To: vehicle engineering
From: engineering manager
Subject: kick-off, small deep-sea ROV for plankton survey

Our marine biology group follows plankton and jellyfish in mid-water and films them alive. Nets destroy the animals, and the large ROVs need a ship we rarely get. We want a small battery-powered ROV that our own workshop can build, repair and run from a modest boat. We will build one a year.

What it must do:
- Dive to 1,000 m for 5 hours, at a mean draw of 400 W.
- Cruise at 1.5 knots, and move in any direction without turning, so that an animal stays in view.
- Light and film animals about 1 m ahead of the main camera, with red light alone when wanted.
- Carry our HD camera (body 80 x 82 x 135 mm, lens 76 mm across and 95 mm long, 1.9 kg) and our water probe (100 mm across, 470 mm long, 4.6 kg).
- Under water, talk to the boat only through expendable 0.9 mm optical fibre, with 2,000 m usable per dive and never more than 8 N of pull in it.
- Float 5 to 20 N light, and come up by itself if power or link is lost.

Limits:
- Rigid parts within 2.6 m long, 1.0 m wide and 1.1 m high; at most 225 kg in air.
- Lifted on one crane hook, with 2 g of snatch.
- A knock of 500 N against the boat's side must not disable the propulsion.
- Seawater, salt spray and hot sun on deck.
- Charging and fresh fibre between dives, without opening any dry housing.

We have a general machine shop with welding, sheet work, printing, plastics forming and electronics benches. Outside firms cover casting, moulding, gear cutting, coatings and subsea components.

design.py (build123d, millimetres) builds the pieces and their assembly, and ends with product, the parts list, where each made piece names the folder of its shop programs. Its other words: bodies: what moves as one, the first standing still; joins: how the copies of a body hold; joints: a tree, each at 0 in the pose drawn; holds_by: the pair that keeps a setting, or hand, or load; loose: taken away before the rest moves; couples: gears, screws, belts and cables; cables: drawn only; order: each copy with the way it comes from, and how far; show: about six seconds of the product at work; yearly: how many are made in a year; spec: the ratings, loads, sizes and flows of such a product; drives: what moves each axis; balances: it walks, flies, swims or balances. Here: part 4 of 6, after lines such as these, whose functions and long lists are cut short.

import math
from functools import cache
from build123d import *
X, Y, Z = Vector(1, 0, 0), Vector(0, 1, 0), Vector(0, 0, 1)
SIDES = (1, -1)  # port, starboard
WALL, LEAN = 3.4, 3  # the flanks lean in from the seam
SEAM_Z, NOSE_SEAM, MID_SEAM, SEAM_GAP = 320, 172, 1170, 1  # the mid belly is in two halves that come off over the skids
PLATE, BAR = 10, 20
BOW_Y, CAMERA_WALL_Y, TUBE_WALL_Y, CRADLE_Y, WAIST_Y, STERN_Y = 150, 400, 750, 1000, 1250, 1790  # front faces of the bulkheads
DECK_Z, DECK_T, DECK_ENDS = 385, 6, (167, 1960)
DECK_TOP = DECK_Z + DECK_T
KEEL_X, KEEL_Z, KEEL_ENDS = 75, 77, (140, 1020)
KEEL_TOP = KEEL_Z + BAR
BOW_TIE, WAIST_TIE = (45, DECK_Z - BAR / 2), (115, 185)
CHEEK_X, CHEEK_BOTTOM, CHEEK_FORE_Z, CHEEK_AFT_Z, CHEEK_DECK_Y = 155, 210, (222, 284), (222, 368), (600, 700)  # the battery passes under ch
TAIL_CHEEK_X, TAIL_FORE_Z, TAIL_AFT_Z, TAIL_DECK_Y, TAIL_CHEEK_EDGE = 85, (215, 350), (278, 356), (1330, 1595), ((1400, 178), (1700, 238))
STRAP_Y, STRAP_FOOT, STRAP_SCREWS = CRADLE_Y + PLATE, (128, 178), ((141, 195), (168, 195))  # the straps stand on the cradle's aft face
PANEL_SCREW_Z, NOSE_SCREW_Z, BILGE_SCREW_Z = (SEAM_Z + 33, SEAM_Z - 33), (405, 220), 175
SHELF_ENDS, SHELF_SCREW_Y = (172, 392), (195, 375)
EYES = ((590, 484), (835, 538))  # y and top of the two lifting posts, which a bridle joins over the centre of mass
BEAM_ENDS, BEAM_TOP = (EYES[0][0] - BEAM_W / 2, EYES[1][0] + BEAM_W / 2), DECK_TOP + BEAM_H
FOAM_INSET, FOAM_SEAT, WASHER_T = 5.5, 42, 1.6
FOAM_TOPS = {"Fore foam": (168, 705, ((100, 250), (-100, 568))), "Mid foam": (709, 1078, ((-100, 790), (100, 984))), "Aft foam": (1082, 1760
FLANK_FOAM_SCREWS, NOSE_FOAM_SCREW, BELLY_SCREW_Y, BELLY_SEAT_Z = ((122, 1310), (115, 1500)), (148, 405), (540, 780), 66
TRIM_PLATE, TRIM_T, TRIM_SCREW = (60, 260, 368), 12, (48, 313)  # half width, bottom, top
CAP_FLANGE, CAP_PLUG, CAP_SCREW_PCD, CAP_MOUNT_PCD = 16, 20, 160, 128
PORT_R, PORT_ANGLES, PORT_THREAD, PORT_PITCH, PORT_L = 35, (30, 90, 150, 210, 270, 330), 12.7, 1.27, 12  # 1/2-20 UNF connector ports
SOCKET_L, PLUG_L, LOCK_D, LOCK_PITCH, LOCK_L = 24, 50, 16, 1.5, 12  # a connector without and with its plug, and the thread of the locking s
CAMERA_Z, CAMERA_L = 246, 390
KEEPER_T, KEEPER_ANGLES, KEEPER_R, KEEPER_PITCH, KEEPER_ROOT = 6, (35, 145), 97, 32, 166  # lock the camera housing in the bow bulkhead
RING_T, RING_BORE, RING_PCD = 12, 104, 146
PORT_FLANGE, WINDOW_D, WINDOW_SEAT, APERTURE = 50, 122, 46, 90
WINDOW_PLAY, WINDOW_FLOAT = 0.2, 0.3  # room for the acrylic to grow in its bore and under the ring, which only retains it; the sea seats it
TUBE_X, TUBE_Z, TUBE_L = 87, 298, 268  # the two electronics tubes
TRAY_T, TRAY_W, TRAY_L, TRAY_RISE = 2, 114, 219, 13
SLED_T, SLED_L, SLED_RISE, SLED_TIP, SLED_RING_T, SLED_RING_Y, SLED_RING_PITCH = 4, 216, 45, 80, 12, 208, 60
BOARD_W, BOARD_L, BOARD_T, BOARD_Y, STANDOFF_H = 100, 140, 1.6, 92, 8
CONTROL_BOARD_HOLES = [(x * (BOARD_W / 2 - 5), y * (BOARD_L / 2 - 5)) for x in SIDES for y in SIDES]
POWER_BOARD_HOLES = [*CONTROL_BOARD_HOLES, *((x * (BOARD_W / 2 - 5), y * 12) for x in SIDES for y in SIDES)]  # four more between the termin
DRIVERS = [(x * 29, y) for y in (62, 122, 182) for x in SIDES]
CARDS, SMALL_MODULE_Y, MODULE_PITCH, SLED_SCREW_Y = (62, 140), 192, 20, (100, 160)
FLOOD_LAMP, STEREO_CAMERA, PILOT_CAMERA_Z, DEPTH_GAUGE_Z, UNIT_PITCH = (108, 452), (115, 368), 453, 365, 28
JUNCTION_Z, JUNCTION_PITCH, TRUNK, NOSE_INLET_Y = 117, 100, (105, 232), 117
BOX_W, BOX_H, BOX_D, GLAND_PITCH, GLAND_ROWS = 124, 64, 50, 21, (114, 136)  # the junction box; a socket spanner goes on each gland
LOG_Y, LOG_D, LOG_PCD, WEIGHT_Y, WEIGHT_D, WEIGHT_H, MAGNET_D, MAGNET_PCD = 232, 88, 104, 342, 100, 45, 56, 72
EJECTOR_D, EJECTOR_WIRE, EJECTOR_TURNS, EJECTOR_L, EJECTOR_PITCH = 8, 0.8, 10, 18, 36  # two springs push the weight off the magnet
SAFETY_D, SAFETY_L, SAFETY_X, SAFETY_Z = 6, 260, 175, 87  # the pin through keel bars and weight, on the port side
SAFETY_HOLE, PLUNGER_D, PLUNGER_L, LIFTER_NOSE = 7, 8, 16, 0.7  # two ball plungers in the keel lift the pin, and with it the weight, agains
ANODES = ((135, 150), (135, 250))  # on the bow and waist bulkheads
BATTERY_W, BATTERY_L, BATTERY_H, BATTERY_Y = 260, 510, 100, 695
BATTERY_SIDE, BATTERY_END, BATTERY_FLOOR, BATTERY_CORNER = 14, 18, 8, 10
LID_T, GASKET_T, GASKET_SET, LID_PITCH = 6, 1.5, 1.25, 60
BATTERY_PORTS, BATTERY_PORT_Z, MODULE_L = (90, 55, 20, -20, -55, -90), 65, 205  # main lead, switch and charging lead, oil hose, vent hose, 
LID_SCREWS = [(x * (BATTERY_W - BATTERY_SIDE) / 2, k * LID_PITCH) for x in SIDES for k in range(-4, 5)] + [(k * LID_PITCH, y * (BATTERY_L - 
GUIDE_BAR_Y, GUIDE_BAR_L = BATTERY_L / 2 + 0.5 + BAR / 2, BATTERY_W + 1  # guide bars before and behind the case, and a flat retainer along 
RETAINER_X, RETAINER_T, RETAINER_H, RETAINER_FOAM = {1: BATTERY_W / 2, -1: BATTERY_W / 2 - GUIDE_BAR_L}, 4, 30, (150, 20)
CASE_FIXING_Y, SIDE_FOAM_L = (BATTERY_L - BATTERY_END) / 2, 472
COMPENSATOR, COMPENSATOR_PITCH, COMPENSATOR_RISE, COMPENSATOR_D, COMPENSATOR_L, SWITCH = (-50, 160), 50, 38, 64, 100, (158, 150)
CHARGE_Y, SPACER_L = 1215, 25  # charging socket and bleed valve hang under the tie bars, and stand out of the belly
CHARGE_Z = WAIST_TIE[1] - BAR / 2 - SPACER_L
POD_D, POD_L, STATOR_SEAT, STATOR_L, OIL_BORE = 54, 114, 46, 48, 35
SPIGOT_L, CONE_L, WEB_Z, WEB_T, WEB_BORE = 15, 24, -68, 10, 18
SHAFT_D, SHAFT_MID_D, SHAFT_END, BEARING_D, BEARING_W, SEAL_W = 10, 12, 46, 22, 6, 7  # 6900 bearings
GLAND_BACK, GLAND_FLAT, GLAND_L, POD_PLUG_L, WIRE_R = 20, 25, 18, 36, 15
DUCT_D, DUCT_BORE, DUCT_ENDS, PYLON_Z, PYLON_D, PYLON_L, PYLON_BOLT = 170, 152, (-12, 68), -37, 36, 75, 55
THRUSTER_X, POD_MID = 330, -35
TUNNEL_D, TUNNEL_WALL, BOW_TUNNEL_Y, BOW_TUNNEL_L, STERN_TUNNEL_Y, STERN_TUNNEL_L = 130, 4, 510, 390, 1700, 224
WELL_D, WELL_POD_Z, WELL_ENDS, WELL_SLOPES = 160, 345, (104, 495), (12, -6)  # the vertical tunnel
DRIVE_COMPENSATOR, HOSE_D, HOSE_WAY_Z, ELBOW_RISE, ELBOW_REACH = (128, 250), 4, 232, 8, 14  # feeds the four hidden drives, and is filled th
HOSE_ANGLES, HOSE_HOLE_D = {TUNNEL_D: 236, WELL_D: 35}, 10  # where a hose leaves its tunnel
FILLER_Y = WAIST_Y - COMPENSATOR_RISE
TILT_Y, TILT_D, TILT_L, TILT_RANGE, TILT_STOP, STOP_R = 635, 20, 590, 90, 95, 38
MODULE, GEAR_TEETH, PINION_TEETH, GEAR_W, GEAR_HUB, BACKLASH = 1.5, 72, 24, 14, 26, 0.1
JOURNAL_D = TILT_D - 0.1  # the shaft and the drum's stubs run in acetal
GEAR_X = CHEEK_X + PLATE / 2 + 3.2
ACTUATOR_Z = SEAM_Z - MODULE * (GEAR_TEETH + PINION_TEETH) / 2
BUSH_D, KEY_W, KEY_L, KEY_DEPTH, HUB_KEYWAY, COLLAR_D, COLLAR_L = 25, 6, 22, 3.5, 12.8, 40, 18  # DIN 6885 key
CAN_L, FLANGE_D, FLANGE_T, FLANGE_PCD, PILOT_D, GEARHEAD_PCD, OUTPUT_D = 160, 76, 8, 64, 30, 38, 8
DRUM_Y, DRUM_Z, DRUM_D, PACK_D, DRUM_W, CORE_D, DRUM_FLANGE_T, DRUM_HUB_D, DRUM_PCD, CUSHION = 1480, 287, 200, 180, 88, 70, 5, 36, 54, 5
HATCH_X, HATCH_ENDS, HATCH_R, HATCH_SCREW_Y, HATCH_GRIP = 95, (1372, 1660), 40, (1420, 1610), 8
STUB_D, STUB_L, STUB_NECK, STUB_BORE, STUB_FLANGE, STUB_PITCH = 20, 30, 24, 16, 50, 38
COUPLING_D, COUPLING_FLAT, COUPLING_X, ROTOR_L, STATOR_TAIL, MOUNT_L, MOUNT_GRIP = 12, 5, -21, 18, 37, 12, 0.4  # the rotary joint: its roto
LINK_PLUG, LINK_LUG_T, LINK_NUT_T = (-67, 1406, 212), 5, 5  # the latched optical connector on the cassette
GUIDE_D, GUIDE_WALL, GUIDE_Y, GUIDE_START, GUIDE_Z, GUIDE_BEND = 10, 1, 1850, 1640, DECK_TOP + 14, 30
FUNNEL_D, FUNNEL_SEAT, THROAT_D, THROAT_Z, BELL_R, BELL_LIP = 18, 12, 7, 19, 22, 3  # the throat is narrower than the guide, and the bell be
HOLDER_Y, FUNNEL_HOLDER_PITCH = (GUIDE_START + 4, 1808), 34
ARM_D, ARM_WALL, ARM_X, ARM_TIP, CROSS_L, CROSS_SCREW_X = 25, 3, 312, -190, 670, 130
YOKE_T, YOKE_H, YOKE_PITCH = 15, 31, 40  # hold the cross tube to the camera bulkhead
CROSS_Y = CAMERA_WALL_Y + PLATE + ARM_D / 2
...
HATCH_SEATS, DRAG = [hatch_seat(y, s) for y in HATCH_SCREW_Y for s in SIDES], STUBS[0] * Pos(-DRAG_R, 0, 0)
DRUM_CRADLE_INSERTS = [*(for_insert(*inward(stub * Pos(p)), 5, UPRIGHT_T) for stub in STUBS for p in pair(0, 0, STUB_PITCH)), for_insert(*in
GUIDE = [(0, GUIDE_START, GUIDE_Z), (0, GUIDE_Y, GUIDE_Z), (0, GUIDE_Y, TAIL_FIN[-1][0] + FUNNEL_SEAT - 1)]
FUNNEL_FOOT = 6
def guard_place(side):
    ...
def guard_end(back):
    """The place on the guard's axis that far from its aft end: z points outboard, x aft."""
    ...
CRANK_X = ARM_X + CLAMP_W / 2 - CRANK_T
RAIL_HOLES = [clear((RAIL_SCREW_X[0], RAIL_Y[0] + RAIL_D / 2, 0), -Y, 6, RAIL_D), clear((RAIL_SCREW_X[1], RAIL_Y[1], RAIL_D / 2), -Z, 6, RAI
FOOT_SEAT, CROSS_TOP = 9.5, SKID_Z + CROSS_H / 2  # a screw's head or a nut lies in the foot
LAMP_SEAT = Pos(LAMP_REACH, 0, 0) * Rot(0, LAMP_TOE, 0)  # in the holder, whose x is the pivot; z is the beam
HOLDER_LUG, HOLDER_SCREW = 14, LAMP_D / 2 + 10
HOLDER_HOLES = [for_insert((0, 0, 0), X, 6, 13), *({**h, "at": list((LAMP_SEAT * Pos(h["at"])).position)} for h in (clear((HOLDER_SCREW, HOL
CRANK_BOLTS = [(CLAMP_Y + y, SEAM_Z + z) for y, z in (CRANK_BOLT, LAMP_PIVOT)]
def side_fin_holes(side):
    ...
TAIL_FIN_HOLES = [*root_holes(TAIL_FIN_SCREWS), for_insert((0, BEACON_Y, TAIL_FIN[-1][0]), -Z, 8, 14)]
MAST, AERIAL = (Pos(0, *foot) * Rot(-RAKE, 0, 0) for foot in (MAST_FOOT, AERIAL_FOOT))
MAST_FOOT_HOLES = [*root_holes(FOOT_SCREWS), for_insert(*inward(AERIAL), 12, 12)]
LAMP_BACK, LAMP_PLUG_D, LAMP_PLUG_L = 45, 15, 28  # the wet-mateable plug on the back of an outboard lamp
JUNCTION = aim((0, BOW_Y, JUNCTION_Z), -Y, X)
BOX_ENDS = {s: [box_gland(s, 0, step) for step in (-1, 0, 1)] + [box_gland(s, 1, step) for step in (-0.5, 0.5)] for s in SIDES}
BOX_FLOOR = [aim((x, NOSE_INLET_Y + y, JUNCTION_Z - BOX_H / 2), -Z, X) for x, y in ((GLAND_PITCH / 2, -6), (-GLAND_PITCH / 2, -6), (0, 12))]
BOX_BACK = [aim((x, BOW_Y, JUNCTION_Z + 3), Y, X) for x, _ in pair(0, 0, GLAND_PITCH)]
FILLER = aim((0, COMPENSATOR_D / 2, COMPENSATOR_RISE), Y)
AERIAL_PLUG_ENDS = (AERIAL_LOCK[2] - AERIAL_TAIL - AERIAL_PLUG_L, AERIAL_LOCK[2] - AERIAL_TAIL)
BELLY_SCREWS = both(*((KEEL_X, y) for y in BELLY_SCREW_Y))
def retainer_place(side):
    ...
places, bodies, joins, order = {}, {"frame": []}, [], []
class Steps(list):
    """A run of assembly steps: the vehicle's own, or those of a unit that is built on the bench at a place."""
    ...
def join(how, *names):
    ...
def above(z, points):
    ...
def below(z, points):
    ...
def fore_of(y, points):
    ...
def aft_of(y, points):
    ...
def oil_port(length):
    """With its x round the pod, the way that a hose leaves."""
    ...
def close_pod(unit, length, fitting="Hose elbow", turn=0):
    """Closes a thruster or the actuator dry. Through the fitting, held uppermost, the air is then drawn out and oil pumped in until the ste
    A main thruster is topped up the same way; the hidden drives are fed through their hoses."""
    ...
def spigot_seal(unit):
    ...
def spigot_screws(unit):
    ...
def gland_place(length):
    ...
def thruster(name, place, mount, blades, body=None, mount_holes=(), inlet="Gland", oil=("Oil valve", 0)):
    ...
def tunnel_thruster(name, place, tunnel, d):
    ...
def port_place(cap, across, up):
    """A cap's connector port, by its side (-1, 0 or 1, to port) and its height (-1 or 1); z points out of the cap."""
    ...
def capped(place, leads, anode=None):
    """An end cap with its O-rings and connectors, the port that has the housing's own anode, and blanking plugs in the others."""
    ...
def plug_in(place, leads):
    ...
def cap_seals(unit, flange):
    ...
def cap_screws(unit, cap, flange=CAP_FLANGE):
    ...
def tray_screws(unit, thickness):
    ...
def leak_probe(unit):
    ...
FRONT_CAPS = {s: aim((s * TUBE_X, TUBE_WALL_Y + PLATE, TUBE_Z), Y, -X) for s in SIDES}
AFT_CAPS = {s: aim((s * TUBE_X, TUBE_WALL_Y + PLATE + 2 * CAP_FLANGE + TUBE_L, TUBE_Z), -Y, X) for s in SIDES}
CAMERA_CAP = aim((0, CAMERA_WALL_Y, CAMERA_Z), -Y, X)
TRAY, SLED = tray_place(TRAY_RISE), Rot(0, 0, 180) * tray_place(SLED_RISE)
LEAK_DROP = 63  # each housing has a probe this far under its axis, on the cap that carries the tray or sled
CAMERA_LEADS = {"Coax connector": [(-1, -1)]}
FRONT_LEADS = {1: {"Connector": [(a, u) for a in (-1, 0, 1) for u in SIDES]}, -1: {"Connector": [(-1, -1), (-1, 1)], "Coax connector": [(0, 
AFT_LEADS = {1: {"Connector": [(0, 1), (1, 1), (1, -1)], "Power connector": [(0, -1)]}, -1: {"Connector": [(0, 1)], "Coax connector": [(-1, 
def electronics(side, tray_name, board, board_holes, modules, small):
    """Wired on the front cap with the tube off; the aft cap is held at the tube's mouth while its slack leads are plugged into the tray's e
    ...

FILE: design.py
def hd_camera():
    front = aim((0, 0, CAMERA_L - RING_T), -Z, X)
    unit, port = capped(CAMERA_CAP, CAMERA_LEADS, (1, 1)), Steps(CAMERA_CAP * front)
    leak_probe(unit)
    sled = unit.fit("Camera sled", SLED, Z, 30)
    bushes = [SLED * aim((SLED_PORT.X, SLED_T, SLED_RISE - SLED_PORT.Y), Y), SLED * Pos(SLED_PORT.X, SLED_WIRE_Y, SLED_T)]
    join("press", sled, *unit.drive("Wire bush", bushes, 8))  # ribbed and 0.3 over size
    tray_screws(unit, SLED_T)
    unit.fit("Sled ring", SLED * aim((0, SLED_RING_Y + SLED_RING_T / 2, SLED_RISE), -Y, X), Z, 30)
    unit.screw("Button", 4, 16, [SLED * p for p in above(SLED_T, SLED_RING_SCREWS)])
    unit.fit("HD camera", SLED * Pos(0, 0, SLED_T), Y, 140)
    unit.screw("Button", 6, 12, [SLED * p for p in below(0, [(0, y) for y in SLED_SCREW_Y])])
    unit.fit("Camera tube", Pos(0, 0, CAP_FLANGE), Z, 330)
    cap_screws(unit, Location())
    unit.screw("Cap", 6, 10, below(0, bolt_circle(0, 0, CAP_MOUNT_PCD)))
    port.fit("Port cap")
    cap_seals(port, PORT_FLANGE)
    port.fit("Window O-ring", Pos(0, 0, sum(WINDOW_GROOVE[:2]) / 2), in_place="opened")
    port.fit("Window", Pos(0, 0, WINDOW_FLOAT), -Z, 60)
    unit.take("camera port", port, Z, 40)
    cap_screws(unit, front, PORT_FLANGE)
    unit.fit("Port ring", front * Pos(0, 0, -RING_T), Z, 20)
    unit.screw("Cap", 5, 16, [front * aim(around(RING_PCD / 2, a, 6 - RING_T), -Z) for a in RING_ANGLES])
    return unit


BATTERY = Pos(0, BATTERY_Y, KEEL_TOP)
BATTERY_PLUGS = [BATTERY * aim((x, BATTERY_L / 2, BATTERY_PORT_Z), Y, X) for x in BATTERY_PORTS]
MODULE_Y = [(k + 0.5) * (MODULE_L + 2) - CASE_POCKET[1] / 2 for k in (0, 1)]
MANAGER_Y, LID_TOP = CASE_POCKET[1] / 2 - 30, BATTERY_H + GASKET_SET + LID_T
BATTERY_LEADS = ("Power connector", "Connector")


def retainer(side):
    unit = Steps()
    unit.fit("Battery retainer", retainer_place(side))
    unit.fit(("Port" if side > 0 else "Starboard") + " battery foam", way=side * X, travel=20)
    unit.screw("Countersunk", 5, 20, [retainer_place(side) * aim(h["at"], -Z) for h in RETAINER_HOLES])
    return unit


def retainer_screws(side, y):
    return [retainer_place(side) * p for p in above(RETAINER_T, both((y, BAR / 2)))]


def battery():
    unit = Steps(BATTERY)
    case = unit.fit("Battery case")
    join("glue", case, *(unit.fit("Cell module", Pos(0, y, BATTERY_FLOOR), Z, 110) for y in MODULE_Y), unit.fit("Battery manager", Pos(0, MANAGER_Y, BATTERY_FLOOR), Z, 110))  # bedded in silicone
    for kind, spot in zip(BATTERY_LEADS, BATTERY_PLUGS):
        unit.drive(kind, [BATTERY.inverse() * spot], 20)
    for piece, spot in zip(("Hose nipple", "Hose nipple", "Relief valve", "Port plug"), BATTERY_PLUGS[2:]):  # the compensator drives gas from under the lid through the second nipple to the bleed valve
        unit.drive(piece, [BATTERY.inverse() * spot], 20)
    unit.fit("Battery gasket", Pos(0, 0, BATTERY_H + (GASKET_SET - GASKET_T) / 2), Z, 20)
    unit.fit("Battery lid", Pos(0, 0, BATTERY_H + GASKET_SET), Z, 20)
    unit.screw("Button", 5, 20, above(LID_TOP, LID_SCREWS))
    join("press", case, *(unit.fit("Stop pin", aim((CASE_PIN_DEPTH - BATTERY_W / 2, s * CASE_FIXING_Y, BAR / 2), -X), -X, 30) for s in SIDES))
    unit.take("port retainer", retainer(1), X, 20)
    unit.screw("Cap", 6, 20, [BATTERY.inverse() * p for p in retainer_screws(1, CASE_FIXING_Y)])
    return unit


TILT_AXIS = aim((0, TILT_Y, SEAM_Z), X, Y)
ACTUATOR = aim((CHEEK_X - PLATE / 2 - FLANGE_T, TILT_Y, ACTUATOR_Z), X, Y)


def actuator():
    unit = Steps(ACTUATOR)
    flange = unit.fit("Actuator flange")
    spigot_seal(unit)
    rings = unit.bearing(688, Pos(0, 0, FLANGE_END - SEAL_W - OUTPUT_BEARING_W), Z, 20, "pinion", "frame")
    join("press", flange, rings[1], unit.fit("Actuator seal", Pos(0, 0, FLANGE_END - SEAL_W), Z, 15))
    motor = [unit.copy("Tilt gearmotor", Pos(0, 0, -SPIGOT_L)), unit.copy("Tilt output", Pos(0, 0, -SPIGOT_L), "pinion")]
    unit.put(motor, -Z, 70)
    unit.screw("Cap", 3, 10, below(-SPIGOT_L - 3, GEARHEAD_SCREWS))
    unit.fit("Actuator can", way=-Z, travel=150)
    spigot_screws(unit)
    unit.drive("Gland", [gland_place(CAN_L)], 15)
    close_pod(unit, CAN_L)
    return unit


DRUM = aim((0, DRUM_Y, DRUM_Z), X, Y)


def drum():
    """The rotor's pigtail is spliced to the pack's inner end, so the fibre is unbroken from the connector on the cradle to the boat."""
    unit = Steps(DRUM, "drum")
    unit.fit("Drum core")
    unit.put([unit.copy("Coupling stator", aim((0, 0, COUPLING_X - 0.2), -Z), "frame"), unit.copy("Coupling rotor", Pos(0, 0, COUPLING_X))], -Z, 70)
    unit.screw("Set", 5, 12, [ROTOR_SCREW * Pos(0, 0, COUPLING_FLAT + 12 - CORE_D / 2)])
    unit.fit("Drum cushion", way=Z, travel=160)
    unit.fit("Fibre winding", Pos(0, 0, -DRUM_W / 2), Z, 160)
    for s in SIDES:
        end = aim((0, 0, s * DRUM_W / 2), s * Z, X)
        unit.fit("Drum flange", end, s * Z, 20)
        unit.screw("Countersunk", 4, 16, [end * p for p in above(DRUM_FLANGE_T, DRUM_SCREWS)])
    stubs = [unit.fit("Drum stub", DRUM.inverse() * stub, s * Z, 40, "frame") for s, stub in zip(SIDES, STUBS)]
    bush = unit.fit("Coupling bush", Pos(0, 0, COUPLING_X - STATOR_TAIL), -Z, 30, "frame")
    join("press", bush, stubs[1], "Coupling stator-1")
    return unit


def cassette():
    """Its plug is locked on while it stands under the hatch."""
    unit = printed("Drum cradle", DRUM_CRADLE_INSERTS)
    unit.take("drum", drum(), Z, 130)
    unit.screw("Button", 5, 12, [stub * p for stub in STUBS for p in above(4, pair(0, 0, STUB_PITCH))])
    unit.drive("Drag plunger", [DRAG], 30)
    unit.drive("Optical connector", [Pos(LINK_PLUG) * Rot(0, 0, 30)], 20)
    unit.drive("Connector nut", [Pos(LINK_PLUG) * Rot(180, 0, 30) * Pos(0, 0, LINK_LUG_T)], 10)
    unit.drive("Optical connector plug", [Pos(LINK_PLUG)], LOCK_L + 2)
    return unit


def main_pod(side):
    return aim((side * THRUSTER_X, TILT_Y - PYLON_Z, SEAM_Z), Y, -side * X)


def lamp_holder_place(side):
    pivot = Pos(side * (ARM_X - CLAMP_W / 2), CLAMP_Y + LAMP_PIVOT[0], SEAM_Z + LAMP_PIVOT[1])
    return pivot * Rot(LAMP_DIP, 0, 0) * aim((0, 0, 0), -Y, -side * X)


def side_lamp_place(side):
    return bracket_place(side) * aim((-side * SIDE_LAMP[0], SIDE_LAMP[1], BRACKET_T), Z, side * X)


def printed(piece, holes, place=Location()):
    unit = Steps()
    unit.inserts(unit.fit(piece, place), place, holes)
    return unit


propellers, build = [], Steps()

# Keel and the forward frame
build.fit("Keel bar", Pos(KEEL_X, KEEL_ENDS[0], KEEL_Z))
build.fit("Camera bulkhead", wall_place(CAMERA_WALL_Y), Z, 200)
build.fit("Keel bar", Pos(-KEEL_X, KEEL_ENDS[0], KEEL_Z), -Z, 60)
build.fit("Bow bulkhead", wall_place(BOW_Y), Z, 200)
cradle = Steps()
cradle.fit("Cradle bulkhead", wall_place(CRADLE_Y))
cradle.fit("Compensator", aim((COMPENSATOR[0], CRADLE_Y + PLATE, COMPENSATOR[1]), Y, X), Y, 30)
cradle.fit("Magnetic switch", aim((SWITCH[0], CRADLE_Y + PLATE, SWITCH[1]), Y, X), Y, 30)
cradle.screw("Cap", 5, 16, fore_of(CRADLE_Y, CRADLE_UNIT_SCREWS))
for s in SIDES:
    cradle.fit("Tie bar", Pos(s * WAIST_TIE[0], CRADLE_Y + PLATE, WAIST_TIE[1] - BAR / 2), Y, 30)
cradle.screw("Cap", 6, 25, fore_of(CRADLE_Y, both(WAIST_TIE)))
cradle.drive("Spacer", below(CHARGE_Z + SPACER_L, both((WAIST_TIE[0], CHARGE_Y))), 20)
for s, piece in zip(SIDES, ("Charging socket", "Bleed valve")):
    cradle.drive(piece, below(CHARGE_Z, [(s * WAIST_TIE[0], CHARGE_Y)]), 20)
build.take("cradle", cradle, Y, 60)
build.screw("Countersunk", 6, 35, below(KEEL_Z, both(*((KEEL_X, y) for y in KEEL_SCREW_Y))))

# Doppler log, release magnet, the nose fittings and the battery's guides
build.fit("Sensor shelf", Pos(0, 0, KEEL_TOP), Z, 450)
build.drive("Lifting plunger", below(SAFETY_Z - SAFETY_D / 2 - LIFTER_NOSE - PLUNGER_L, both((KEEL_X, WEIGHT_Y))), 25)
build.screw("Cap", 6, 20, above(SHELF_TOP, both(*((KEEL_X, y) for y in SHELF_SCREW_Y))))
build.fit("Doppler log", Pos(0, LOG_Y, SHELF_TOP), Z, 500)
build.fit("Release magnet", Pos(0, WEIGHT_Y, SHELF_TOP), Z, 450)
build.screw("Cap", 5, 10, above(SHELF_TOP + 5, LOG_SCREWS + MAGNET_SCREWS))
for piece, (x, z) in zip(["Flood lamp"] * 2 + ["Stereo camera"] * 2 + ["Pilot camera"], NOSE_UNITS):
    build.fit(piece, aim((x, BOW_Y, z), -Y, X), -Y, 40)
build.fit("Junction box", JUNCTION, -Y, 40)
build.screw("Cap", 5, 16, aft_of(BOW_Y, BOW_UNIT_SCREWS))
build.drive("Depth gauge", fore_of(BOW_Y, [(0, DEPTH_GAUGE_Z)]), 120)
build.drive("Anode", fore_of(BOW_Y, both(ANODES[0])), 30)
build.screw("Cap", 6, 16, fore_of(BOW_Y - 6, both(ANODES[0])))
for s in SIDES:
    build.fit("Tie bar", Pos(s * BOW_TIE[0], BOW_Y + PLATE, BOW_TIE[1] - BAR / 2), Z, 200)
build.screw("Cap", 6, 25, fore_of(BOW_Y, both(BOW_TIE)) + aft_of(CAMERA_WALL_Y, both(BOW_TIE)))
build.take("HD camera", hd_camera(), -Y, 460)
for keeper in KEEPERS:
    build.fit("Camera keeper", keeper, toward(keeper, X), 10)
build.screw("Button", 5, 16, fore_of(BOW_Y - KEEPER_T, KEEPER_SCREWS))
plug_in(CAMERA_CAP, CAMERA_LEADS)
build.fit("Nose foam", way=-Y, travel=160)
build.screw("Cap", 6, 20, aft_of(BOW_Y, both(NOSE_FOAM_SCREW)))
for y in BATTERY_GUIDES:
    build.fit("Battery guide", Pos(RETAINER_X[1], y, KEEL_TOP) * Rot(0, 0, 90), Z, 40)
build.screw("Cap", 6, 30, above(KEEL_TOP + BAR, both(*((KEEL_X, y) for y in BATTERY_GUIDES))))

# The arms are welded to their cross tube
arms = Steps()
cross = arms.fit("Cross tube", aim((0, CROSS_Y, SEAM_Z), X, Y))
join("weld", cross, *(arms.fit("Lamp arm", aim((s * ARM_X, CROSS_Y, SEAM_Z), -Y, X), -Y, 30) for s in SIDES))  # TIG
build.take("arms", arms, Z, 260)
build.bend_way(12 * Y, 260 * Z)
for s in SIDES:
    build.fit("Arm yoke", aim((s * CROSS_SCREW_X - YOKE_T / 2, 0, 0), X, Y), Y, 40)
build.screw("Countersunk", 6, 40, aft_of(CAMERA_WALL_Y + YOKE_H, YOKE_SCREWS))

# Electronics
build.fit("Tube bulkhead", wall_place(TUBE_WALL_Y), Z, 250)
HOUSINGS = {1: ("Power tray", "Power board", POWER_BOARD_HOLES, [("Motor driver", spot) for spot in DRIVERS], "Converter"),
            -1: ("Control tray", "Control board", CONTROL_BOARD_HOLES, [("Computer", (0, CARDS[0])), ("Optical link", (0, CARDS[1]))], "Attitude sensor")}
for s, name, piece in zip(SIDES, ("power tube", "control tube"), ("Port strap", "Starboard strap")):
    build.take(name, electronics(s, *HOUSINGS[s]), s * X, 220)
    build.bend_way((SOCKET_L + 2) * Y, 220 * s * X)
    build.screw("Cap", 6, 20, fore_of(TUBE_WALL_Y, bolt_circle(s * TUBE_X, TUBE_Z, CAP_MOUNT_PCD)))
    build.fit(piece, wall_place(STRAP_Y), s * X, 90)
    build.screw("Cap", 6, 20, aft_of(STRAP_Y, [(s * x, z) for x, z in STRAP_SCREWS]))
    plug_in(FRONT_CAPS[s], FRONT_LEADS[s])
    plug_in(AFT_CAPS[s], AFT_LEADS[s])

# Tilt drive
for s in SIDES:
    cheek = Steps()
    join("press", cheek.fit("Tilt cheek", cheek_place(s * CHEEK_X)), cheek.fit("Tilt bush", aim((s * (CHEEK_X + PLATE / 2), TILT_Y, SEAM_Z), s * X), s * X, 20))
    if s > 0:
        cheek.take("actuator", actuator(), -X, 50)
        cheek.screw("Button", 5, 16, [aim((CHEEK_X + PLATE / 2, y, z), X) for y, z in bolt_circle(TILT_Y, ACTUATOR_Z, FLANGE_PCD)])
        cheek.fit("Tilt pinion", aim((GEAR_X, TILT_Y, ACTUATOR_Z), X, Y), X, 30, "pinion")
        cheek.screw("Set", 5, 8, [aim((GEAR_X + PINION_HUB - 5, TILT_Y + OUTPUT_D / 2 - 1 + 8, ACTUATOR_Z), Y)], "pinion")
    else:
        cheek.fit("Encoder head", aim((-CHEEK_X - PLATE / 2, TILT_Y, ACTUATOR_Z), -X, -Y), -X, 20)
        cheek.screw("Button", 5, 16, [aim((PLATE / 2 - CHEEK_X, y, z), X) for y, z in bolt_circle(TILT_Y, ACTUATOR_Z, FLANGE_PCD) if z > ACTUATOR_Z])
    build.take(f"cheek {s}", cheek, s * X, 100 if s < 0 else 280)
build.screw("Cap", 6, 25, fore_of(CAMERA_WALL_Y, both(*((CHEEK_X, z) for z in CHEEK_FORE_Z))))
for z, way in zip(CHEEK_AFT_Z, (-Z, Z)):
    build.screw("Cap", 6, 25, aft_of(TUBE_WALL_Y, both((CHEEK_X, z))))
    build.bend_way(30 * Y, 200 * way)
build.fit("Tilt shaft", TILT_AXIS, X, 620, "tilt")
build.fit("Key", TILT_AXIS * aim((TILT_D / 2 - KEY_DEPTH, 0, KEY_Z), X, Z), Y, 20, "tilt")
gear, collar = Steps(TILT_AXIS * Pos(0, 0, GEAR_X), "tilt"), Steps(aim((-GEAR_X, TILT_Y, SEAM_Z), -X, Z), "tilt")
join("press", gear.fit("Tilt gear"), gear.fit("Stop pin", Pos(STOP_R, 0, GEAR_W - 26), -Z, 20))
build.take("gear", gear, X, 160)
build.screw("Set", 5, 10, [gear.place * radial(180, JOURNAL_D / 2 + 10, GEAR_HUB - 6)], "tilt")
join("glue", collar.fit("Encoder collar"), collar.fit("Encoder ring", Pos(0, 0, 4), Z, 20))
build.take("collar", collar, -X, 150)
build.screw("Set", 4, 8, [collar.place * radial(0, JOURNAL_D / 2 + 8, COLLAR_L - 4.5)], "tilt")
build.take("bow thruster", tunnel_thruster("bow", BOW_POD, "Bow tunnel", TUNNEL_D), Z, 300)

# Vertical thruster and the tail
build.take("vertical thruster", tunnel_thruster("vertical", WELL_POD, "Vertical tunnel", WELL_D), Y, 200)
tail = Steps()
tail.fit("Waist bulkhead", wall_place(WAIST_Y))
DRIVE_OIL = aim((DRIVE_COMPENSATOR[0], WAIST_Y, DRIVE_COMPENSATOR[1]), -Y, -Z)
tail.fit("Drive compensator", DRIVE_OIL, -Y, 30)
tail.screw("Countersunk", 5, 16, aft_of(WAIST_Y, DRIVE_COMPENSATOR_SCREWS))
tail.drive("Oil valve", [DRIVE_OIL * FILLER], 15)
for s in SIDES:
    cheek = Steps()
    cheek.fit("Tail cheek", cheek_place(s * TAIL_CHEEK_X))
    cheek.fit("Spar socket", spar_place(s), s * X, 20)
    cheek.screw("Cap", 6, 25, [aim((s * (TAIL_CHEEK_X - PLATE / 2), y, z), -s * X) for y, z in SPAR_SOCKET_SCREWS])
    tail.take(f"tail cheek {s}", cheek, Y, 30)
tail.screw("Cap", 6, 25, fore_of(WAIST_Y, both(*((TAIL_CHEEK_X, z) for z in TAIL_FORE_Z))))
tail.fit("Stern bulkhead", wall_place(STERN_Y), Y, 30)
tail.screw("Cap", 6, 25, aft_of(STERN_Y, both(*((TAIL_CHEEK_X, z) for z in TAIL_AFT_Z))))
build.take("tail frame", tail, Y, 60)
build.screw("Cap", 6, 25, aft_of(WAIST_Y, both(WAIST_TIE)))
build.screw("Cap", 5, 25, aft_of(WAIST_Y, WELL_SCREWS))
build.drive("Anode", aft_of(WAIST_Y, both(ANODES[1])), 30)
build.screw("Cap", 6, 16, aft_of(WAIST_Y + 6, both(ANODES[1])))
build.take("stern thruster", tunnel_thruster("stern", STERN_POD, "Stern tunnel", TUNNEL_D), Z, 200)
build.fit("Trim plate", wall_place(STERN_Y + TRIM_T), Y, 30)
build.screw("Cap", 6, 20, aft_of(STERN_Y + TRIM_T, both(TRIM_SCREW)))
for s in SIDES:
    build.fit("Rail socket", Pos(0, RAIL_Y[1], SEAM_Z) * Rot(0, 0, 90 - 90 * s), Y, 40)
build.screw("Cap", 6, 40, aft_of(STERN_Y + RAIL_SOCKET_T, RAIL_SOCKET_SCREWS))

# Deck and foam
deck = Steps()
deck.fit("Deck", Pos(0, 0, DECK_Z))
deck.fit("Lifting beam", Pos(0, BEAM_ENDS[0], DECK_TOP), Z, 30)
for piece, (y, _) in zip(("Fore lifting post", "Aft lifting post"), EYES):
    deck.fit(piece, Pos(0, y, BEAM_TOP), Z, 30)
deck.screw("Cap", 12, 50, below(DECK_Z, [(0, y) for y, _ in EYES]))
deck.fit("Wall grommet", Pos(0, AERIAL_WAY_Y, DECK_Z + DECK_T / 2), Z, 20)
deck.fit("Transponder", Pos(*TRANSPONDER, DECK_TOP), Z, 30)
deck.screw("Cap", 8, 16, below(DECK_Z, [TRANSPONDER]))
build.take("deck", deck, Z, 200)
build.screw("Countersunk", 6, 20, above(DECK_TOP, DECK_SCREWS))
build.screw("Cap", 6, 45, above(BEAM_TOP, BEAM_SCREWS))
build.screw("Countersunk", 5, 20, above(DECK_TOP, TUNNEL_SCREWS))
holders = [build.fit(piece, Pos(0, y, DECK_TOP), Z, 40) for piece, y in zip(("Funnel holder", "Guide holder"), HOLDER_Y)]
build.screw("Cap", 4, 12, above(DECK_TOP + FUNNEL_FOOT, FUNNEL_HOLDER_SCREWS))
funnel = build.fit("Fibre funnel", aim(Vector(GUIDE[0]) + FUNNEL_SEAT * Y, -Y), -Y, 25)
join("glue", funnel, holders[0], build.fit("Fibre guide", way=Y, travel=190))
for piece, way in (("Port bow foam", X), ("Starboard bow foam", -X), ("Port flank foam", X), ("Starboard flank foam", -X)):
    build.fit(piece, way=way, travel=100)
for s in SIDES:
    rail = Pos(0, 0, SEAM_Z) * Rot(0, 90 - 90 * s, 0)
    build.fit("Aft rail", rail, s * X, 120)
    build.screw("Cap", 6, 30, [rail * aim(RAIL_HOLES[0]["at"], Y)])
    build.bend_way(36 * Y, 40 * s * X, 250 * Z)
build.fit("Drum foam", way=-Z, travel=300)
build.fit("Stern foam", way=-Z, travel=200)
build.screw("Countersunk", 6, 20, above(DECK_TOP, HUNG_FOAM_SCREWS))
for piece, (_, _, spots) in FOAM_TOPS.items():
    build.fit(piece, way=Z, travel=220)
    build.drive("Wide washer M6", above(DECK_TOP + FOAM_SEAT, spots), 130)
    build.screw("Cap", 6, 50, above(DECK_TOP + FOAM_SEAT + WASHER_T, spots))
build.fit("Belly foam", way=-Z, travel=130)
build.drive("Wide washer M6", below(BELLY_SEAT_Z, BELLY_SCREWS), 40)
build.screw("Cap", 6, 25, below(BELLY_SEAT_Z - WASHER_T, BELLY_SCREWS))

# The skids are one weldment; from here on the vehicle stands on its feet
skids, FEET, OUTER_FEET = Steps(), *(both(*((x, y) for y in SKID_CROSS_Y)) for x in (KEEL_X, OUTER_FOOT_X))
ties = [skids.fit("Skid", aim((SKID_X, SKID_ENDS[0], SKID_Z), Y, X)), *(skids.fit("Skid cross tube", aim((0, y, SKID_Z), X, Y), -X, 30) for y in SKID_CROSS_Y)]
join("weld", *ties)  # TIG
join("weld", skids.fit("Skid", aim((-SKID_X, SKID_ENDS[0], SKID_Z), Y, X), -X, 30), *ties[1:])
build.put([build.copy("Skid spacer", p) for p in above(CROSS_TOP, FEET)], -Z, 60)
build.take("skids", skids, -Z, 60)
build.put([build.copy("Foot", p) for p in above(0, FEET + OUTER_FEET)], -Z, 30)
build.drive("Wide washer M6", below(FOOT_SEAT, FEET), 20)
build.screw("Cap", 6, 80, below(FOOT_SEAT - WASHER_T, FEET))
build.drive("Button screw M6x14", above(CROSS_TOP - CROSS_H + CROSS_WALL, OUTER_FEET), 35)
build.drive("Lock nut M6", below(FOOT_SEAT, OUTER_FEET), 20)

# The battery slides in from port, up to the starboard retainer
build.take("starboard retainer", retainer(-1), -X, 80)
build.screw("Cap", 6, 20, retainer_screws(-1, GUIDE_BAR_Y))
build.take("battery", battery(), X, 380)
build.screw("Cap", 6, 20, retainer_screws(1, GUIDE_BAR_Y))
for kind, spot in zip(BATTERY_LEADS, BATTERY_PLUGS):
    build.drive(f"{kind} plug", [spot], LOCK_L + 2)

# Fairing, with what is bolted to it
back, fin_tail = Steps(), Steps()
build.fit("Tail bottom panel", way=-Z, travel=320)
build.screw("Button", 5, 12, TAIL_BOTTOM_SCREWS)
build.screw("Cap", 6, 50, below(SEAM_Z - RAIL_SOCKET_H / 2, both((RAIL_SCREW_X[1], RAIL_Y[1]))))
for s, name in zip(SIDES, ("Port", "Starboard")):
    belly = Steps()
    belly.fit(f"{name} bottom panel")
    belly.fit(f"{name} bracket", bracket_place(s), s * X, 40)
    belly.screw("Button", 5, 16, bracket_bolts(s))
    belly.drive("Lock nut M5", [from_inside(p * Pos(0, 0, -BRACKET_T)) for p in bracket_bolts(s)], 20)
    belly.fit("Side lamp", side_lamp_place(s), s * X, 80)
    belly.screw("Button", 5, 10, [side_lamp_place(s) * p for p in below(-BRACKET_T, pair(0, 0, UNIT_PITCH))])
    build.take(f"{name.lower()} belly", belly, s * X, 350)
    build.bend_way(-13 * Z, 350 * s * X)
    build.screw("Button", 5, 12, belly_screws(s))
back.fit("Mid top panel")
back.take("mast foot", printed("Mast foot", MAST_FOOT_HOLES), Z, 30)
back.screw("Button", 5, 12, [from_inside(crown(y)) for y in FOOT_SCREWS])
back.drive("Aerial", [AERIAL], AERIAL_TAIL + 5)
back.fit("Aerial plug", AERIAL, toward(AERIAL, -Z), 15)  # locked on while the panel is held over the hull, on the slack of its lead
fin_tail.fit("Tail top panel")
fin_tail.take("tail fin", printed("Tail fin", TAIL_FIN_HOLES), Z, 40)
fin_tail.screw("Button", 5, 12, [from_inside(crown(y)) for y in TAIL_FIN_SCREWS])

for name, unit, walls in (("back", back, MID_WALLS), ("tail back", fin_tail, TAIL_WALLS)):
    build.take(name, unit, Z, 320)
    build.screw("Button", 5, 12, [p for y in walls for p in panel_screws(y, PANEL_SCREW_Z[:1])])
for s in SIDES:
    build.drive("Panel grommet", [aim(flank(y, z, s).position - s * X * WALL / 2, s * X) for y, z in LEAD_INLETS], 20)
for s, piece in zip(SIDES, ("Port fin", "Starboard fin")):
    fin, out = printed(piece, side_fin_holes(s), flank(*FIN_ROOT, s)), toward(spar_place(s), Z)
    join("glue", fin[0]["put"][0], fin.fit("Fin spar", spar_place(s), -out, 100))
    build.take(piece.lower(), fin, out, 70)
    build.screw("Cap", 5, 45, [spar_screw(s)])
build.fit("Nose cap", way=-Y, travel=400)
build.screw("Button", 5, 12, panel_screws(BOW_Y, NOSE_SCREW_Z))
weight = Steps(Pos(0, WEIGHT_Y, WEIGHT_Z))
join("magnet", "Release magnet-1", weight.fit("Drop weight"))  # 400 N hold its 25 N and the springs' 24 N; switched off, the magnet keeps 20 N
weight.drive("Ejector spring", [Pos(h["at"]) * Pos(0, 0, -EJECTOR_L) for h in WEIGHT_POCKETS], 25)
build.take("weight", weight, -Z, 60)
build.fit("Safety pin", aim((SAFETY_X, WEIGHT_Y, SAFETY_Z), X), X, SAFETY_L + 10, "safety pin")  # its plungers press with 96 N against those 49 N; drawn once the vehicle floats and the magnet reports the weight held
build.drive("Eye bolt", [Pos(0, y, top) for y, top in EYES], 100)
build.drive("Beacon", [Pos(0, BEACON_Y, TAIL_FIN[-1][0])], 30)
join("glue", "Tail fin-1", build.fit("Fibre funnel", Pos(0, GUIDE_Y, TAIL_FIN[-1][0]), Z, 40))  # it slides off the guide with the panel

# Ballast collars, and the rack, which is a weldment too
rack = Steps()
for y in BALLAST_Y:
    halves = [aim((-SKID_X, y, SKID_Z), Y, k * X) for k in SIDES]
    join("clamp", "Skid-2", *(build.fit("Ballast half", half, toward(half, X), 30) for half in halves))
    build.screw("Cap", 4, 12, [half * aim((*BALLAST_SCREW, 0), X) for half in halves])
join("weld", rack.fit("Rack bar", aim((0, RACK_Y, SKID_Z), X, Y)), *(rack.fit("Rack stub", aim((s * SKID_X, RACK_Y, SKID_Z), Y, X), Y, 30) for s in SIDES))
SLEEVES = [aim((s * SKID_X, y, SKID_Z), Y, s * X) for y in (SKID_ENDS[0], SKID_ENDS[1] - COUPLER_L / 2) for s in SIDES]
for sleeve_place in SLEEVES:
    build.fit("Skid sleeve", sleeve_place, Y * math.copysign(1, sleeve_place.position.Y), 80)
build.take("rack", rack, -Y, 60)
build.screw("Cap", 5, 45, [p * radial(0, COUPLER_D / 2, k * COUPLER_PITCH / 2) for p in SLEEVES for k in SIDES])
for s in SIDES:
    build.fit("Probe saddle", aim((s * SKID_X - SADDLE_T / 2, PROBE_Y, PROBE_Z), X, Y), Z, 40)
    build.screw("Cap", 6, 40, below(SKID_Z - SKID_D / 2, [(s * SKID_X, y) for y, _ in pair(PROBE_Y, 0, SADDLE_PITCH)]))
join("clamp", build.fit("Probe", aim((0, PROBE_Y, PROBE_Z), X, Y), X, 500), "Probe saddle-1", "Probe saddle-2")
build.screw("Cap", 5, 25, fore_of(PROBE_Y - 14, both((SKID_X, PROBE_Z + SADDLE_LUG))))
build.fit("Optode", aim((sum(OPTODE_X) / 2, PROBE_Y, PROBE_Z + PROBE_D / 2), Z, -X), Z, 30)
build.screw("Cap", 4, 16, above(PROBE_Z + PROBE_D / 2 + 8, [(x, PROBE_Y) for x in OPTODE_X]))

# Main thrusters, guards and lamps
for s, name, blades, arm in zip(SIDES, ("port", "starboard"), ("Right propeller", "Left propeller"), ("Lamp arm-1", "Lamp arm-2")):
    build.take(f"{name} thruster", thruster(name, main_pod(s), "Duct", blades, "tilt", inlet="Pod connector"), s * X, 80)
    bolt = Pos(s * (THRUSTER_X - PYLON_BOLT), TILT_Y, SEAM_Z)
    build.screw("Cap", 6, 45, [bolt * Pos(0, 0, PYLON_D / 2)], "tilt")
    build.drive("Lock nut M6", [bolt * aim((0, 0, -PYLON_D / 2), -Z)], 20, "tilt")
    guard = Steps(guard_place(s))
    join("glue", guard.fit("Thruster guard"), guard.fit("Tube plug", guard_end(0) * Rot(0, 90, 0), toward(guard_end(0), X), 20))
    build.take(f"{name} guard", guard, s * X, 110)
    bolt = guard_place(1) * Pos(s * GUARD_BOLT_X, 0, 0)
    build.screw("Cap", 5, 35, [bolt * Pos(0, 0, ARM_D / 2)])
    build.drive("Lock nut M5", [bolt * aim((0, 0, -ARM_D / 2), -Z)], 20)
    build.screw("Button", 5, 30, [guard_place(s) * guard_end(back) * Pos(0, 0, RAIL_D / 2) for back in GUARD_SCREWS])
    clamp = aim((s * ARM_X, CLAMP_Y, SEAM_Z), Y, -X)
    join("clamp", arm, build.fit(("Port" if s > 0 else "Starboard") + " arm clamp", clamp, -Y, 70))
    build.screw("Cap", 5, 30, [aim((s * (ARM_X + CLAMP_W / 2), CLAMP_Y + k * CLAMP_SCREW[0], SEAM_Z + CLAMP_SCREW[1]), s * X) for k in SIDES])
    lamp = Steps(lamp_holder_place(s))
    holder = lamp.fit("Lamp holder")
    lamp.inserts(holder, Location(), HOLDER_HOLES)
    join("clamp", holder, lamp.fit("Arm lamp", LAMP_SEAT * Pos(0, 0, -LAMP_BACK), toward(LAMP_SEAT, Z), 80))
    lamp.screw("Cap", 5, 25, [LAMP_SEAT * aim((HOLDER_SCREW, HOLDER_LUG - 2, 0), Y)])
    build.fit("Cranked bar", aim((s * (CRANK_X + CRANK_T / 2) - CRANK_T / 2, 0, 0), X, Y), s * X, 50)
    tie, pivot = (aim((s * (CRANK_X + CRANK_T), y, z), s * X) for y, z in CRANK_BOLTS)
    inboard = tie * aim((0, 0, -CLAMP_W), -Z)
    build.drive("Wide washer M6", [tie, pivot, inboard], 20)
    build.screw("Cap", 6, 45, [tie * Pos(0, 0, WASHER_T)])
    build.drive("Lock nut M6", [inboard * Pos(0, 0, WASHER_T)], 20)
    build.take(f"{name} lamp", lamp, -s * X, 30)
    build.screw("Cap", 6, 45, [pivot * Pos(0, 0, WASHER_T)])  # clamps the lamp's dip
    join("glue", arm, build.fit("Arm plug", aim((s * ARM_X, ARM_TIP, SEAM_Z), -Y), -Y, 20))
    build.screw("Cap", 5, 45, fore_of(RACK_Y - CRANK_FOOT, [(s * (CRANK_X + CRANK_T / 2), SKID_Z)]))
    build.drive("Lock nut M5", [aim((s * (CRANK_X + CRANK_T / 2), RACK_Y + CRANK_FOOT, SKID_Z), Y)], 20)
    join("glue", "Rack bar-1", build.fit("Tube plug", aim((s * RACK_L / 2, RACK_Y, SKID_Z), s * X), s * X, 20))

# Mast and pennant
mast = build.fit("Mast", MAST, toward(MAST, Z), 40)
join("glue", mast, "Mast foot-1", build.fit("Mast cap", MAST * Pos(0, 0, MAST_L), toward(MAST, Z), 30))
pennant = build.fit("Pennant", aim((-PENNANT_T / 2, 0, 0), X, Y), -X, 30)
for height in PENNANT_TIES:
    strap = build.fit("Cable tie", MAST * Pos(0, 0, height), in_place="tied")
    join("tie", strap, mast, pennant)

# The drum's cassette goes in last, as it does before each dive
build.take("cassette", cassette(), -Z, 260)
build.screw("Button", 5, 20, [seat * Pos(0, 0, HATCH_GRIP) for seat in HATCH_SEATS])
order += build


# ======== Wiring
# Supply rails
#   48 V (two 6S modules in series, 50.4 V full, 2.2 kWh): 40 A fuse, shunt and contactor in the battery manager; power connectors and battery lead, 6 mm2, to J1 of the
#     power board. The peak is 32 A: thrusters 25, tilt 2.5, lamps 3.1, converter 1.3.
#   48 V drives: six switches on the power board, which the ENABLE line closes; each feeds one 5 A driver through a 7.5 A fuse.
#   48 V lamps: three 5 A fuses and switches, so the red floods burn alone: white arm lamps (1.5 A) and floods (0.8 A), each on its own pair in the lamp trunk; side lamp leads (0.8 A).
#   12 V: 5 A converter, 3.4 A drawn, through 10 A plugs and the link cable to the control board, whose fuses feed computer, optical link, HD camera, wet sensors, and magnet with encoder.
#   Charging: 10 A from the socket in the belly, along the switch lead, to a 15 A fuse of its own in the battery manager.
# Commands and data
#   Fibre, splice, rotary coupling, pigtail, latched connector on the cassette, slack lead, optical link; Ethernet lead to the computer; I2C to the control board.
#   Two RS-485 buses, each biased and with its own transceiver: the drives' along the link cable to J13 of the power board and from driver to driver, all of it dry but for
#   that cable; the wet sensors' along the sensor trunk. Telemetry goes back the same way.
# Loads
#   Port, starboard, bow, vertical and stern thruster (100 W, 2.5 A rated, 5 A peak): one driver each; each lead has three phases and the Hall sensors.
#   Tilt motor and its brake (40 W, 2.5 A peak): the sixth driver, on its brake output too; actuator lead. Tilt encoder: J6 of the control board, encoder lead.
#   HD camera: coax in the camera lead to the optical link, 12 V from J10. Pilot and stereo cameras: junction box, three coaxes in the video trunk to the optical link.
#   Depth gauge, Doppler log, probe, release magnet with its armature sensor, and the small cameras' 12 V: junction box, sensor trunk, J5.
#   Leak probes: control tube J8; power tube J15 of the power board and the link cable; camera housing the camera lead and J10.
#   Aerial: computer, aerial lead. Beacon and transponder have cells of their own.
# Stop: the magnetic switch opens the contactor in the battery. The console's stop button holds a contact of the optical link closed (J4), which lies in the ENABLE line:
# pressing it, or losing the fibre, cuts the drives. A leak, a lost link, low voltage or a loss of power lets the weight go, once its safety pin is out.
# Outside the tubes each cable has all its cores in one sheath, and is tied to the frame every 200 mm; the ties are left off

cables = []


def lead(d, *corners, finish="black rubber", body="frame", bend=3.2):
    """A cable along straight runs between corners, which it takes at a radius of that many diameters."""
    corners = [Vector(c) for c in corners]
    runs = [(b - a).normalized() for a, b in zip(corners, corners[1:])]
    through = [(corners[0], runs[0])]
    bends = [k for k in range(1, len(corners) - 1) if runs[k - 1].get_angle(runs[k]) > 0.01]
    for k in bends:
        room = min((corners[k] - corners[j]).length * (0.49 if j in bends else 0.98) for j in (k - 1, k + 1))
        reach = min(bend * d * math.tan(math.radians(runs[k - 1].get_angle(runs[k])) / 2) + 1, room)
        through += [(corners[k] - runs[k - 1] * reach, runs[k - 1]), (corners[k] + runs[k] * reach, runs[k])]
    through.append((corners[-1], runs[-1]))
    cables.append({"d": d, "finish": finish, "through": [[body, [round(v, 1) for v in p], [round(v, 3) for v in way]] for p, way in through]})


def tip(place, out=0):
    return (place * Pos(0, 0, out)).position


def into(cap, across, up, run=24):
    """The last corner before a cap's plug, the plug's tail, and the contacts on which the lead ends inside it."""
    return [tip(port_place(cap, across, up), out) for out in (PLUG_L + run, PLUG_L, SOCKET_L)]


def gland_tip(pod, length=POD_L, out=0):
    return tip(pod * gland_place(length), GLAND_L + out)


POWER_FRONT, CONTROL_FRONT, POWER_AFT, CONTROL_AFT = FRONT_CAPS[1], FRONT_CAPS[-1], AFT_CAPS[1], AFT_CAPS[-1]
THRUSTER_LEAD, LAMP_LEAD = LEAD_INLETS
for s, up, turn in ((1, -1, (105, 672, 296)), (-1, 1, (-100, 668, 298))):
    lead(7, (s * 232, 645, 255), (s * 232, THRUSTER_LEAD[0], THRUSTER_LEAD[1]), (s * 140, *THRUSTER_LEAD), turn, *into(POWER_FRONT, -1, up, 40))
    cables[-1]["through"].insert(0, ["tilt", [round(v, 1) for v in gland_tip(main_pod(s), out=POD_PLUG_L - GLAND_L)], [-s, 0, 0]])  # the slack loop at the tilt shaft
    back = side_lamp_place(s) * aim((-35, 0, 30), -X)
    lead(4, tip(back, LAMP_PLUG_L), tip(back, LAMP_PLUG_L + 22), (s * 232, 785, LAMP_LEAD[1] - 24), (s * 232, *LAMP_LEAD), *[(-138, *LAMP_LEAD), (-120, 742, 226), (120, 742, 226)] * (s < 0), (138, *LAMP_LEAD), (138, 690, 270), (138, 672, 300), *into(POWER_FRONT, 1, 1, 44))
for p in propellers:  # from the gland through the web to the winding
    lead(2.5, *((p["place"] * Pos(r, 0, z)).position for r, z in ((OIL_BORE / 2 + 0.5, GLAND_BACK - POD_L), (WIRE_R - 2, GLAND_BACK - POD_L + 4), (WIRE_R, WEB_Z - WEB_T - 3), (WIRE_R, STATOR_Z))), body=p["on"])
lead(2.5, *((ACTUATOR * Pos(r, 0, GLAND_BACK - CAN_L - back)).position for r, back in ((OIL_BORE / 2 + 0.5, 3), (10, 10), (3, 8), (3, 0))))
lead(7, gland_tip(BOW_POD), gland_tip(BOW_POD, out=45), (-35, 632, 352), (50, 668, 350), *into(POWER_FRONT, 0, 1, 30))
lead(6, gland_tip(ACTUATOR, CAN_L), gland_tip(ACTUATOR, CAN_L, 55), (42, 733, 245), (42, 676, 250), *into(POWER_FRONT, 0, -1, 34))
lead(7, gland_tip(WELL_POD), gland_tip(WELL_POD, out=82), *into(POWER_AFT, 1, -1, 28))
lead(7, gland_tip(STERN_POD), gland_tip(STERN_POD, out=62), (112, 1595, SEAM_Z), (AFT_WAY[0], WAIST_Y + 30, AFT_WAY[1]), *into(POWER_AFT, 1, 1, 40))
lead(12, tip(BATTERY_PLUGS[0], SOCKET_L), tip(BATTERY_PLUGS[0], PLUG_L), (92, 1148, 162), *into(POWER_AFT, 0, -1, 38), finish="orange rubber")
lead(6, (95, 1055, 144), (WAIST_TIE[0], 1085, CHARGE_Z - 14), (WAIST_TIE[0], CHARGE_Y - 12, CHARGE_Z - 14))
lead(6, tip(BATTERY_PLUGS[1], SOCKET_L), tip(BATTERY_PLUGS[1], PLUG_L), tip(BATTERY_PLUGS[1], PLUG_L + 30), (60, 1055, 144), (SWITCH[0], 1055, 144), (SWITCH[0], CRADLE_Y + PLATE + 20, SWITCH[1]))
lead(6, tip(BATTERY_PLUGS[2], 25), (22, CRADLE_Y + PLATE + 38, COMPENSATOR[1]), (COMPENSATOR[0] + 50, CRADLE_Y + PLATE + 38, COMPENSATOR[1]), finish="clear")  # oil hose
VENT, VENT_Z = BATTERY_PLUGS[3], HOSE_WAY_Z + 8
lead(6, tip(VENT, 25), tip(VENT, 46), (-9, tip(VENT, 46).Y, VENT_Z), (-9, 1075, VENT_Z), (-60, 1090, 200), (-WAIST_TIE[0], 1100, CHARGE_Z - 14), (-WAIST_TIE[0], CHARGE_Y - 9, CHARGE_Z - 14), finish="clear")  # vent hose


def barb(pod, length=POD_L, turn=0, out=0):
    return (pod * oil_port(length) * Rot(0, 0, turn) * Pos(ELBOW_REACH + out, 0, ELBOW_RISE)).position


def hose_hole(pod, d):
    return tip(pod * radial(HOSE_ANGLES[d], d / 2 - TUNNEL_WALL / 2, GLAND_BACK - POD_L))


def oil_hose(*corners):
    lead(HOSE_D, *corners, finish="clear")


# Oil hoses of the hidden drives: the two forward ones pass between and under the electronics tubes
OIL_X, OIL_Z, OIL_FACE = *DRIVE_COMPENSATOR, FILLER_Y - COMPENSATOR_D / 2
for x, z, start in ((-2.2, OIL_Z - 38, [barb(BOW_POD), hose_hole(BOW_POD, TUNNEL_D), (-59, 472, 240), (-30, 560, 215)]), (2.2, OIL_Z - 24, [barb(ACTUATOR, CAN_L), barb(ACTUATOR, CAN_L, out=19)])):
    oil_hose(*start, (x, 690, 215), (x, 725, HOSE_WAY_Z), (x, 1030, HOSE_WAY_Z), (x, 1055, 203), (OIL_X + x, 1075 + 2 * x, 203), (OIL_X + x, 1130, 203), (OIL_X, 1155, z), (OIL_X, OIL_FACE, z))
oil_hose(barb(WELL_POD, turn=180), barb(WELL_POD, turn=180, out=26), hose_hole(WELL_POD, WELL_D), (OIL_X - COMPENSATOR_D / 2, FILLER_Y + 4, OIL_Z))
oil_hose(barb(STERN_POD), hose_hole(STERN_POD, TUNNEL_D), (62, 1738, 238), (72, 1680, 245), (72, 1630, 250), (72, 1590, 305), (112, 1570, 305), (112, 1300, 305), (AFT_WAY[0] + 8, WAIST_Y + 20, AFT_WAY[1]), (OIL_X, FILLER_Y, AFT_WAY[1]), (OIL_X, FILLER_Y, OIL_Z + COMPENSATOR_L / 2))
lead(6, *into(POWER_AFT, 0, 1)[::-1], (TUBE_X, 1134, 374), (TUBE_X, 1076, 374), (-TUBE_X, 1076, 374), (-TUBE_X, 1134, 374), *into(CONTROL_AFT, 0, 1))
lead(8, *into(CAMERA_CAP, -1, -1, 30)[::-1], (130, 490, 222), (130, 585, 222), (-80, 585, 222), *into(CONTROL_FRONT, 0, -1, 40))  # its slack is tied over the battery
lead(4, (-169, TILT_Y + 30, 276), (-169, 702, 276), (-138, 702, 276), (-138, 686, 316), *into(CONTROL_FRONT, -1, 1))
LINK_X, LINK_Y, LINK_Z = LINK_PLUG
lead(3, (COUPLING_X - STATOR_TAIL, DRUM_Y, DRUM_Z), (-76.5, DRUM_Y, DRUM_Z), (-76.5, DRUM_Y, 235), (-76.5, 1442, 215), (-76.5, 1442, 176), (LINK_X, LINK_Y, 176), (LINK_X, LINK_Y, LINK_Z - PORT_L), finish="yellow plastic", bend=5)
lead(3, (LINK_X, LINK_Y, LINK_Z + SOCKET_L), (LINK_X, LINK_Y, 290), (-TAIL_CHEEK_X, LINK_Y + 8, 335), (-TAIL_CHEEK_X, 1365, 335), (-TAIL_CHEEK_X, 1365, 220), (-TAIL_CHEEK_X, 1320, 220), (-TAIL_CHEEK_X, 1330, 310),
     (-AFT_WAY[0], WAIST_Y + 40, AFT_WAY[1]), *into(CONTROL_AFT, -1, 1, 40), finish="yellow plastic", bend=6)  # 230 mm of slack lie in the cheek's window
lead(4, tip(AERIAL, -AERIAL_TAIL), tip(AERIAL, AERIAL_PLUG_ENDS[0] - 8), *(Vector(0, AERIAL_WAY_Y, 470 - 3 * k) + around(r, 270 + 90 * k) for k, r in enumerate([16, *[28] * 9, 22])), (0, AERIAL_WAY_Y, 412), (0, AERIAL_WAY_Y, 362),
     (0, 1074, 356), (-142, 1074, 356), (-142, 1134, 300), *into(CONTROL_AFT, -1, -1))  # coiled in the foam's shaft, so that the panel lifts 200 mm
LOOM_Y = 124


def from_box(gland, run):
    """The tip of one of the junction box's glands, and the first corner."""
    return tip(gland, GLAND_L), tip(gland, GLAND_L + run)


lead(8, *from_box(BOX_ENDS[1][1], 27), (TRUNK[0], GLAND_ROWS[0], TRUNK[1]), (TRUNK[0], 590, TRUNK[1]), (TRUNK[0], 590, 293), (114, 660, 293), *into(POWER_FRONT, 1, -1, 20))  # lamp trunk
lead(8, *from_box(BOX_ENDS[-1][0], 37), (-TRUNK[0] - 4, GLAND_ROWS[0], TRUNK[1]), (-TRUNK[0] - 4, 620, TRUNK[1]), *into(CONTROL_FRONT, -1, -1, 35))  # sensor trunk
lead(8, *from_box(BOX_ENDS[-1][1], 27), (4 - TRUNK[0], GLAND_ROWS[0], TRUNK[1]), (4 - TRUNK[0], 530, TRUNK[1]), (-62, 575, 240), (-62, 615, 282), *into(CONTROL_FRONT, 1, -1, 35))  # video trunk
for s, floor in zip(SIDES, BOX_FLOOR):
    lead(5, *from_box(BOX_ENDS[s][3], 10), (s * 135, LOOM_Y, 112), (s * 165, LOOM_Y, 190), (s * 165, LOOM_Y, FLOOD_LAMP[1]), (s * (FLOOD_LAMP[0] + 36), LOOM_Y, FLOOD_LAMP[1]))
    lead(5, *from_box(BOX_ENDS[s][4], 8), (s * 128, LOOM_Y, 150), (s * 128, LOOM_Y, 290), (s * STEREO_CAMERA[0], LOOM_Y, 320), (s * STEREO_CAMERA[0], LOOM_Y, STEREO_CAMERA[1] - 25))
    rear = lamp_holder_place(s) * LAMP_SEAT * Rot(180, 0, 0)
    lead(5, tip(rear, LAMP_BACK + LAMP_PLUG_L), tip(rear, LAMP_BACK + LAMP_PLUG_L + 25), (s * 235, -70, 215), (s * 110, -15, 60), (s * 12, 50, 30), *from_box(floor, 37)[::-1], bend=10)
for s, x, z in ((-1, 29, PILOT_CAMERA_Z), (1, 12, DEPTH_GAUGE_Z)):
    lead(5, *from_box(BOX_ENDS[s][2], 17), (s * 92, GLAND_ROWS[0], 295), (s * 60, LOOM_Y, 330), (s * 60, LOOM_Y, z), (s * x, LOOM_Y, z))
lead(5, (PROBE_L / 2 + 22, PROBE_Y, PROBE_Z), (290, PROBE_Y, PROBE_Z), (275, -90, 80), (120, -30, 55), (0, 50, 22), *from_box(BOX_FLOOR[2], 45)[::-1], bend=6)
lead(4, (OPTODE_X[1] + 30, PROBE_Y + 20, PROBE_Z + PROBE_D / 2 + 16), (204, PROBE_Y + 20, 179), (204, PROBE_Y + 80, 165), (262, PROBE_Y + 75, 130), (250, PROBE_Y + 10, PROBE_Z))
lead(6, *from_box(BOX_BACK[1], 21))  # Doppler log
lead(4, *from_box(BOX_BACK[0], 12), (54, 196, 122), (54, WEIGHT_Y, 122), (MAGNET_D / 2, WEIGHT_Y, 122))


# Inside the housings: the diameter and colours of each kind of lead; a motor has three phases and the cable of its Hall sensors
CORES = {"pair": (2, "red", "black"), "battery": (3.8, "red", "black"), "motor": (1.6, "brown", "black", "grey", "white"), "data": (3, "grey"), "coax": (3, "blue"), "fibre": (0.9, "yellow")}
SPREAD = {1: [(0, 0, 0)], 2: [(1, 1, 0), (-1, -1, 0)], 4: [(1, 1, 1), (-1, -1, 1), (1, -1, -1), (-1, 1, -1)]}
DRIVER_TOP, BOARD_TOP, TRAY_PLUG_Z, LEAK_Z = TRAY_T + 18, TRAY_T - STANDOFF_H - BOARD_T, -STANDOFF_H - 6, TRAY_RISE + LEAK_DROP
FIBRE_BEND = 15  # least radius of the fibre's leads in the control tube, which are ITU-T G.657.A1

def cores(frame, kind, *corners):
    d, *colours = CORES[kind]
    for shift, colour in zip(SPREAD[len(colours)], colours):
        lead(d, *((frame * Pos(Vector(c) + Vector(shift) * (0.36 * d))).position for c in corners), finish=f"{colour} plastic", bend={"battery": 2, "fibre": FIBRE_BEND / d}.get(kind, 3.2))


def inside_lead(side, kind, *corners):
    """In its tray's frame, whose z points from the board to the modules."""
    cores(FRONT_CAPS[side] * TRAY, kind, *corners)


def port_mouth(side, cap, across, up):
    return ((FRONT_CAPS[side] * TRAY).inverse() * port_place(cap, across, up) * Pos(0, 0, -CAP_T)).position


def front_lead(side, kind, across, up, x, y, z):
    """From a port of the front cap to the top of a module or of the board; it changes sides through the tray's slot."""
    port, level = port_mouth(side, FRONT_CAPS[side], across, up), math.copysign(abs(z) + 16, z)
    inside_lead(side, kind, port - Y * (CAP_T - 12), (port.X, 16, port.Z), (0.6 * port.X, 16 + 4 * (port.Z * z > 0), level), (x, y, level), (x, y, z))
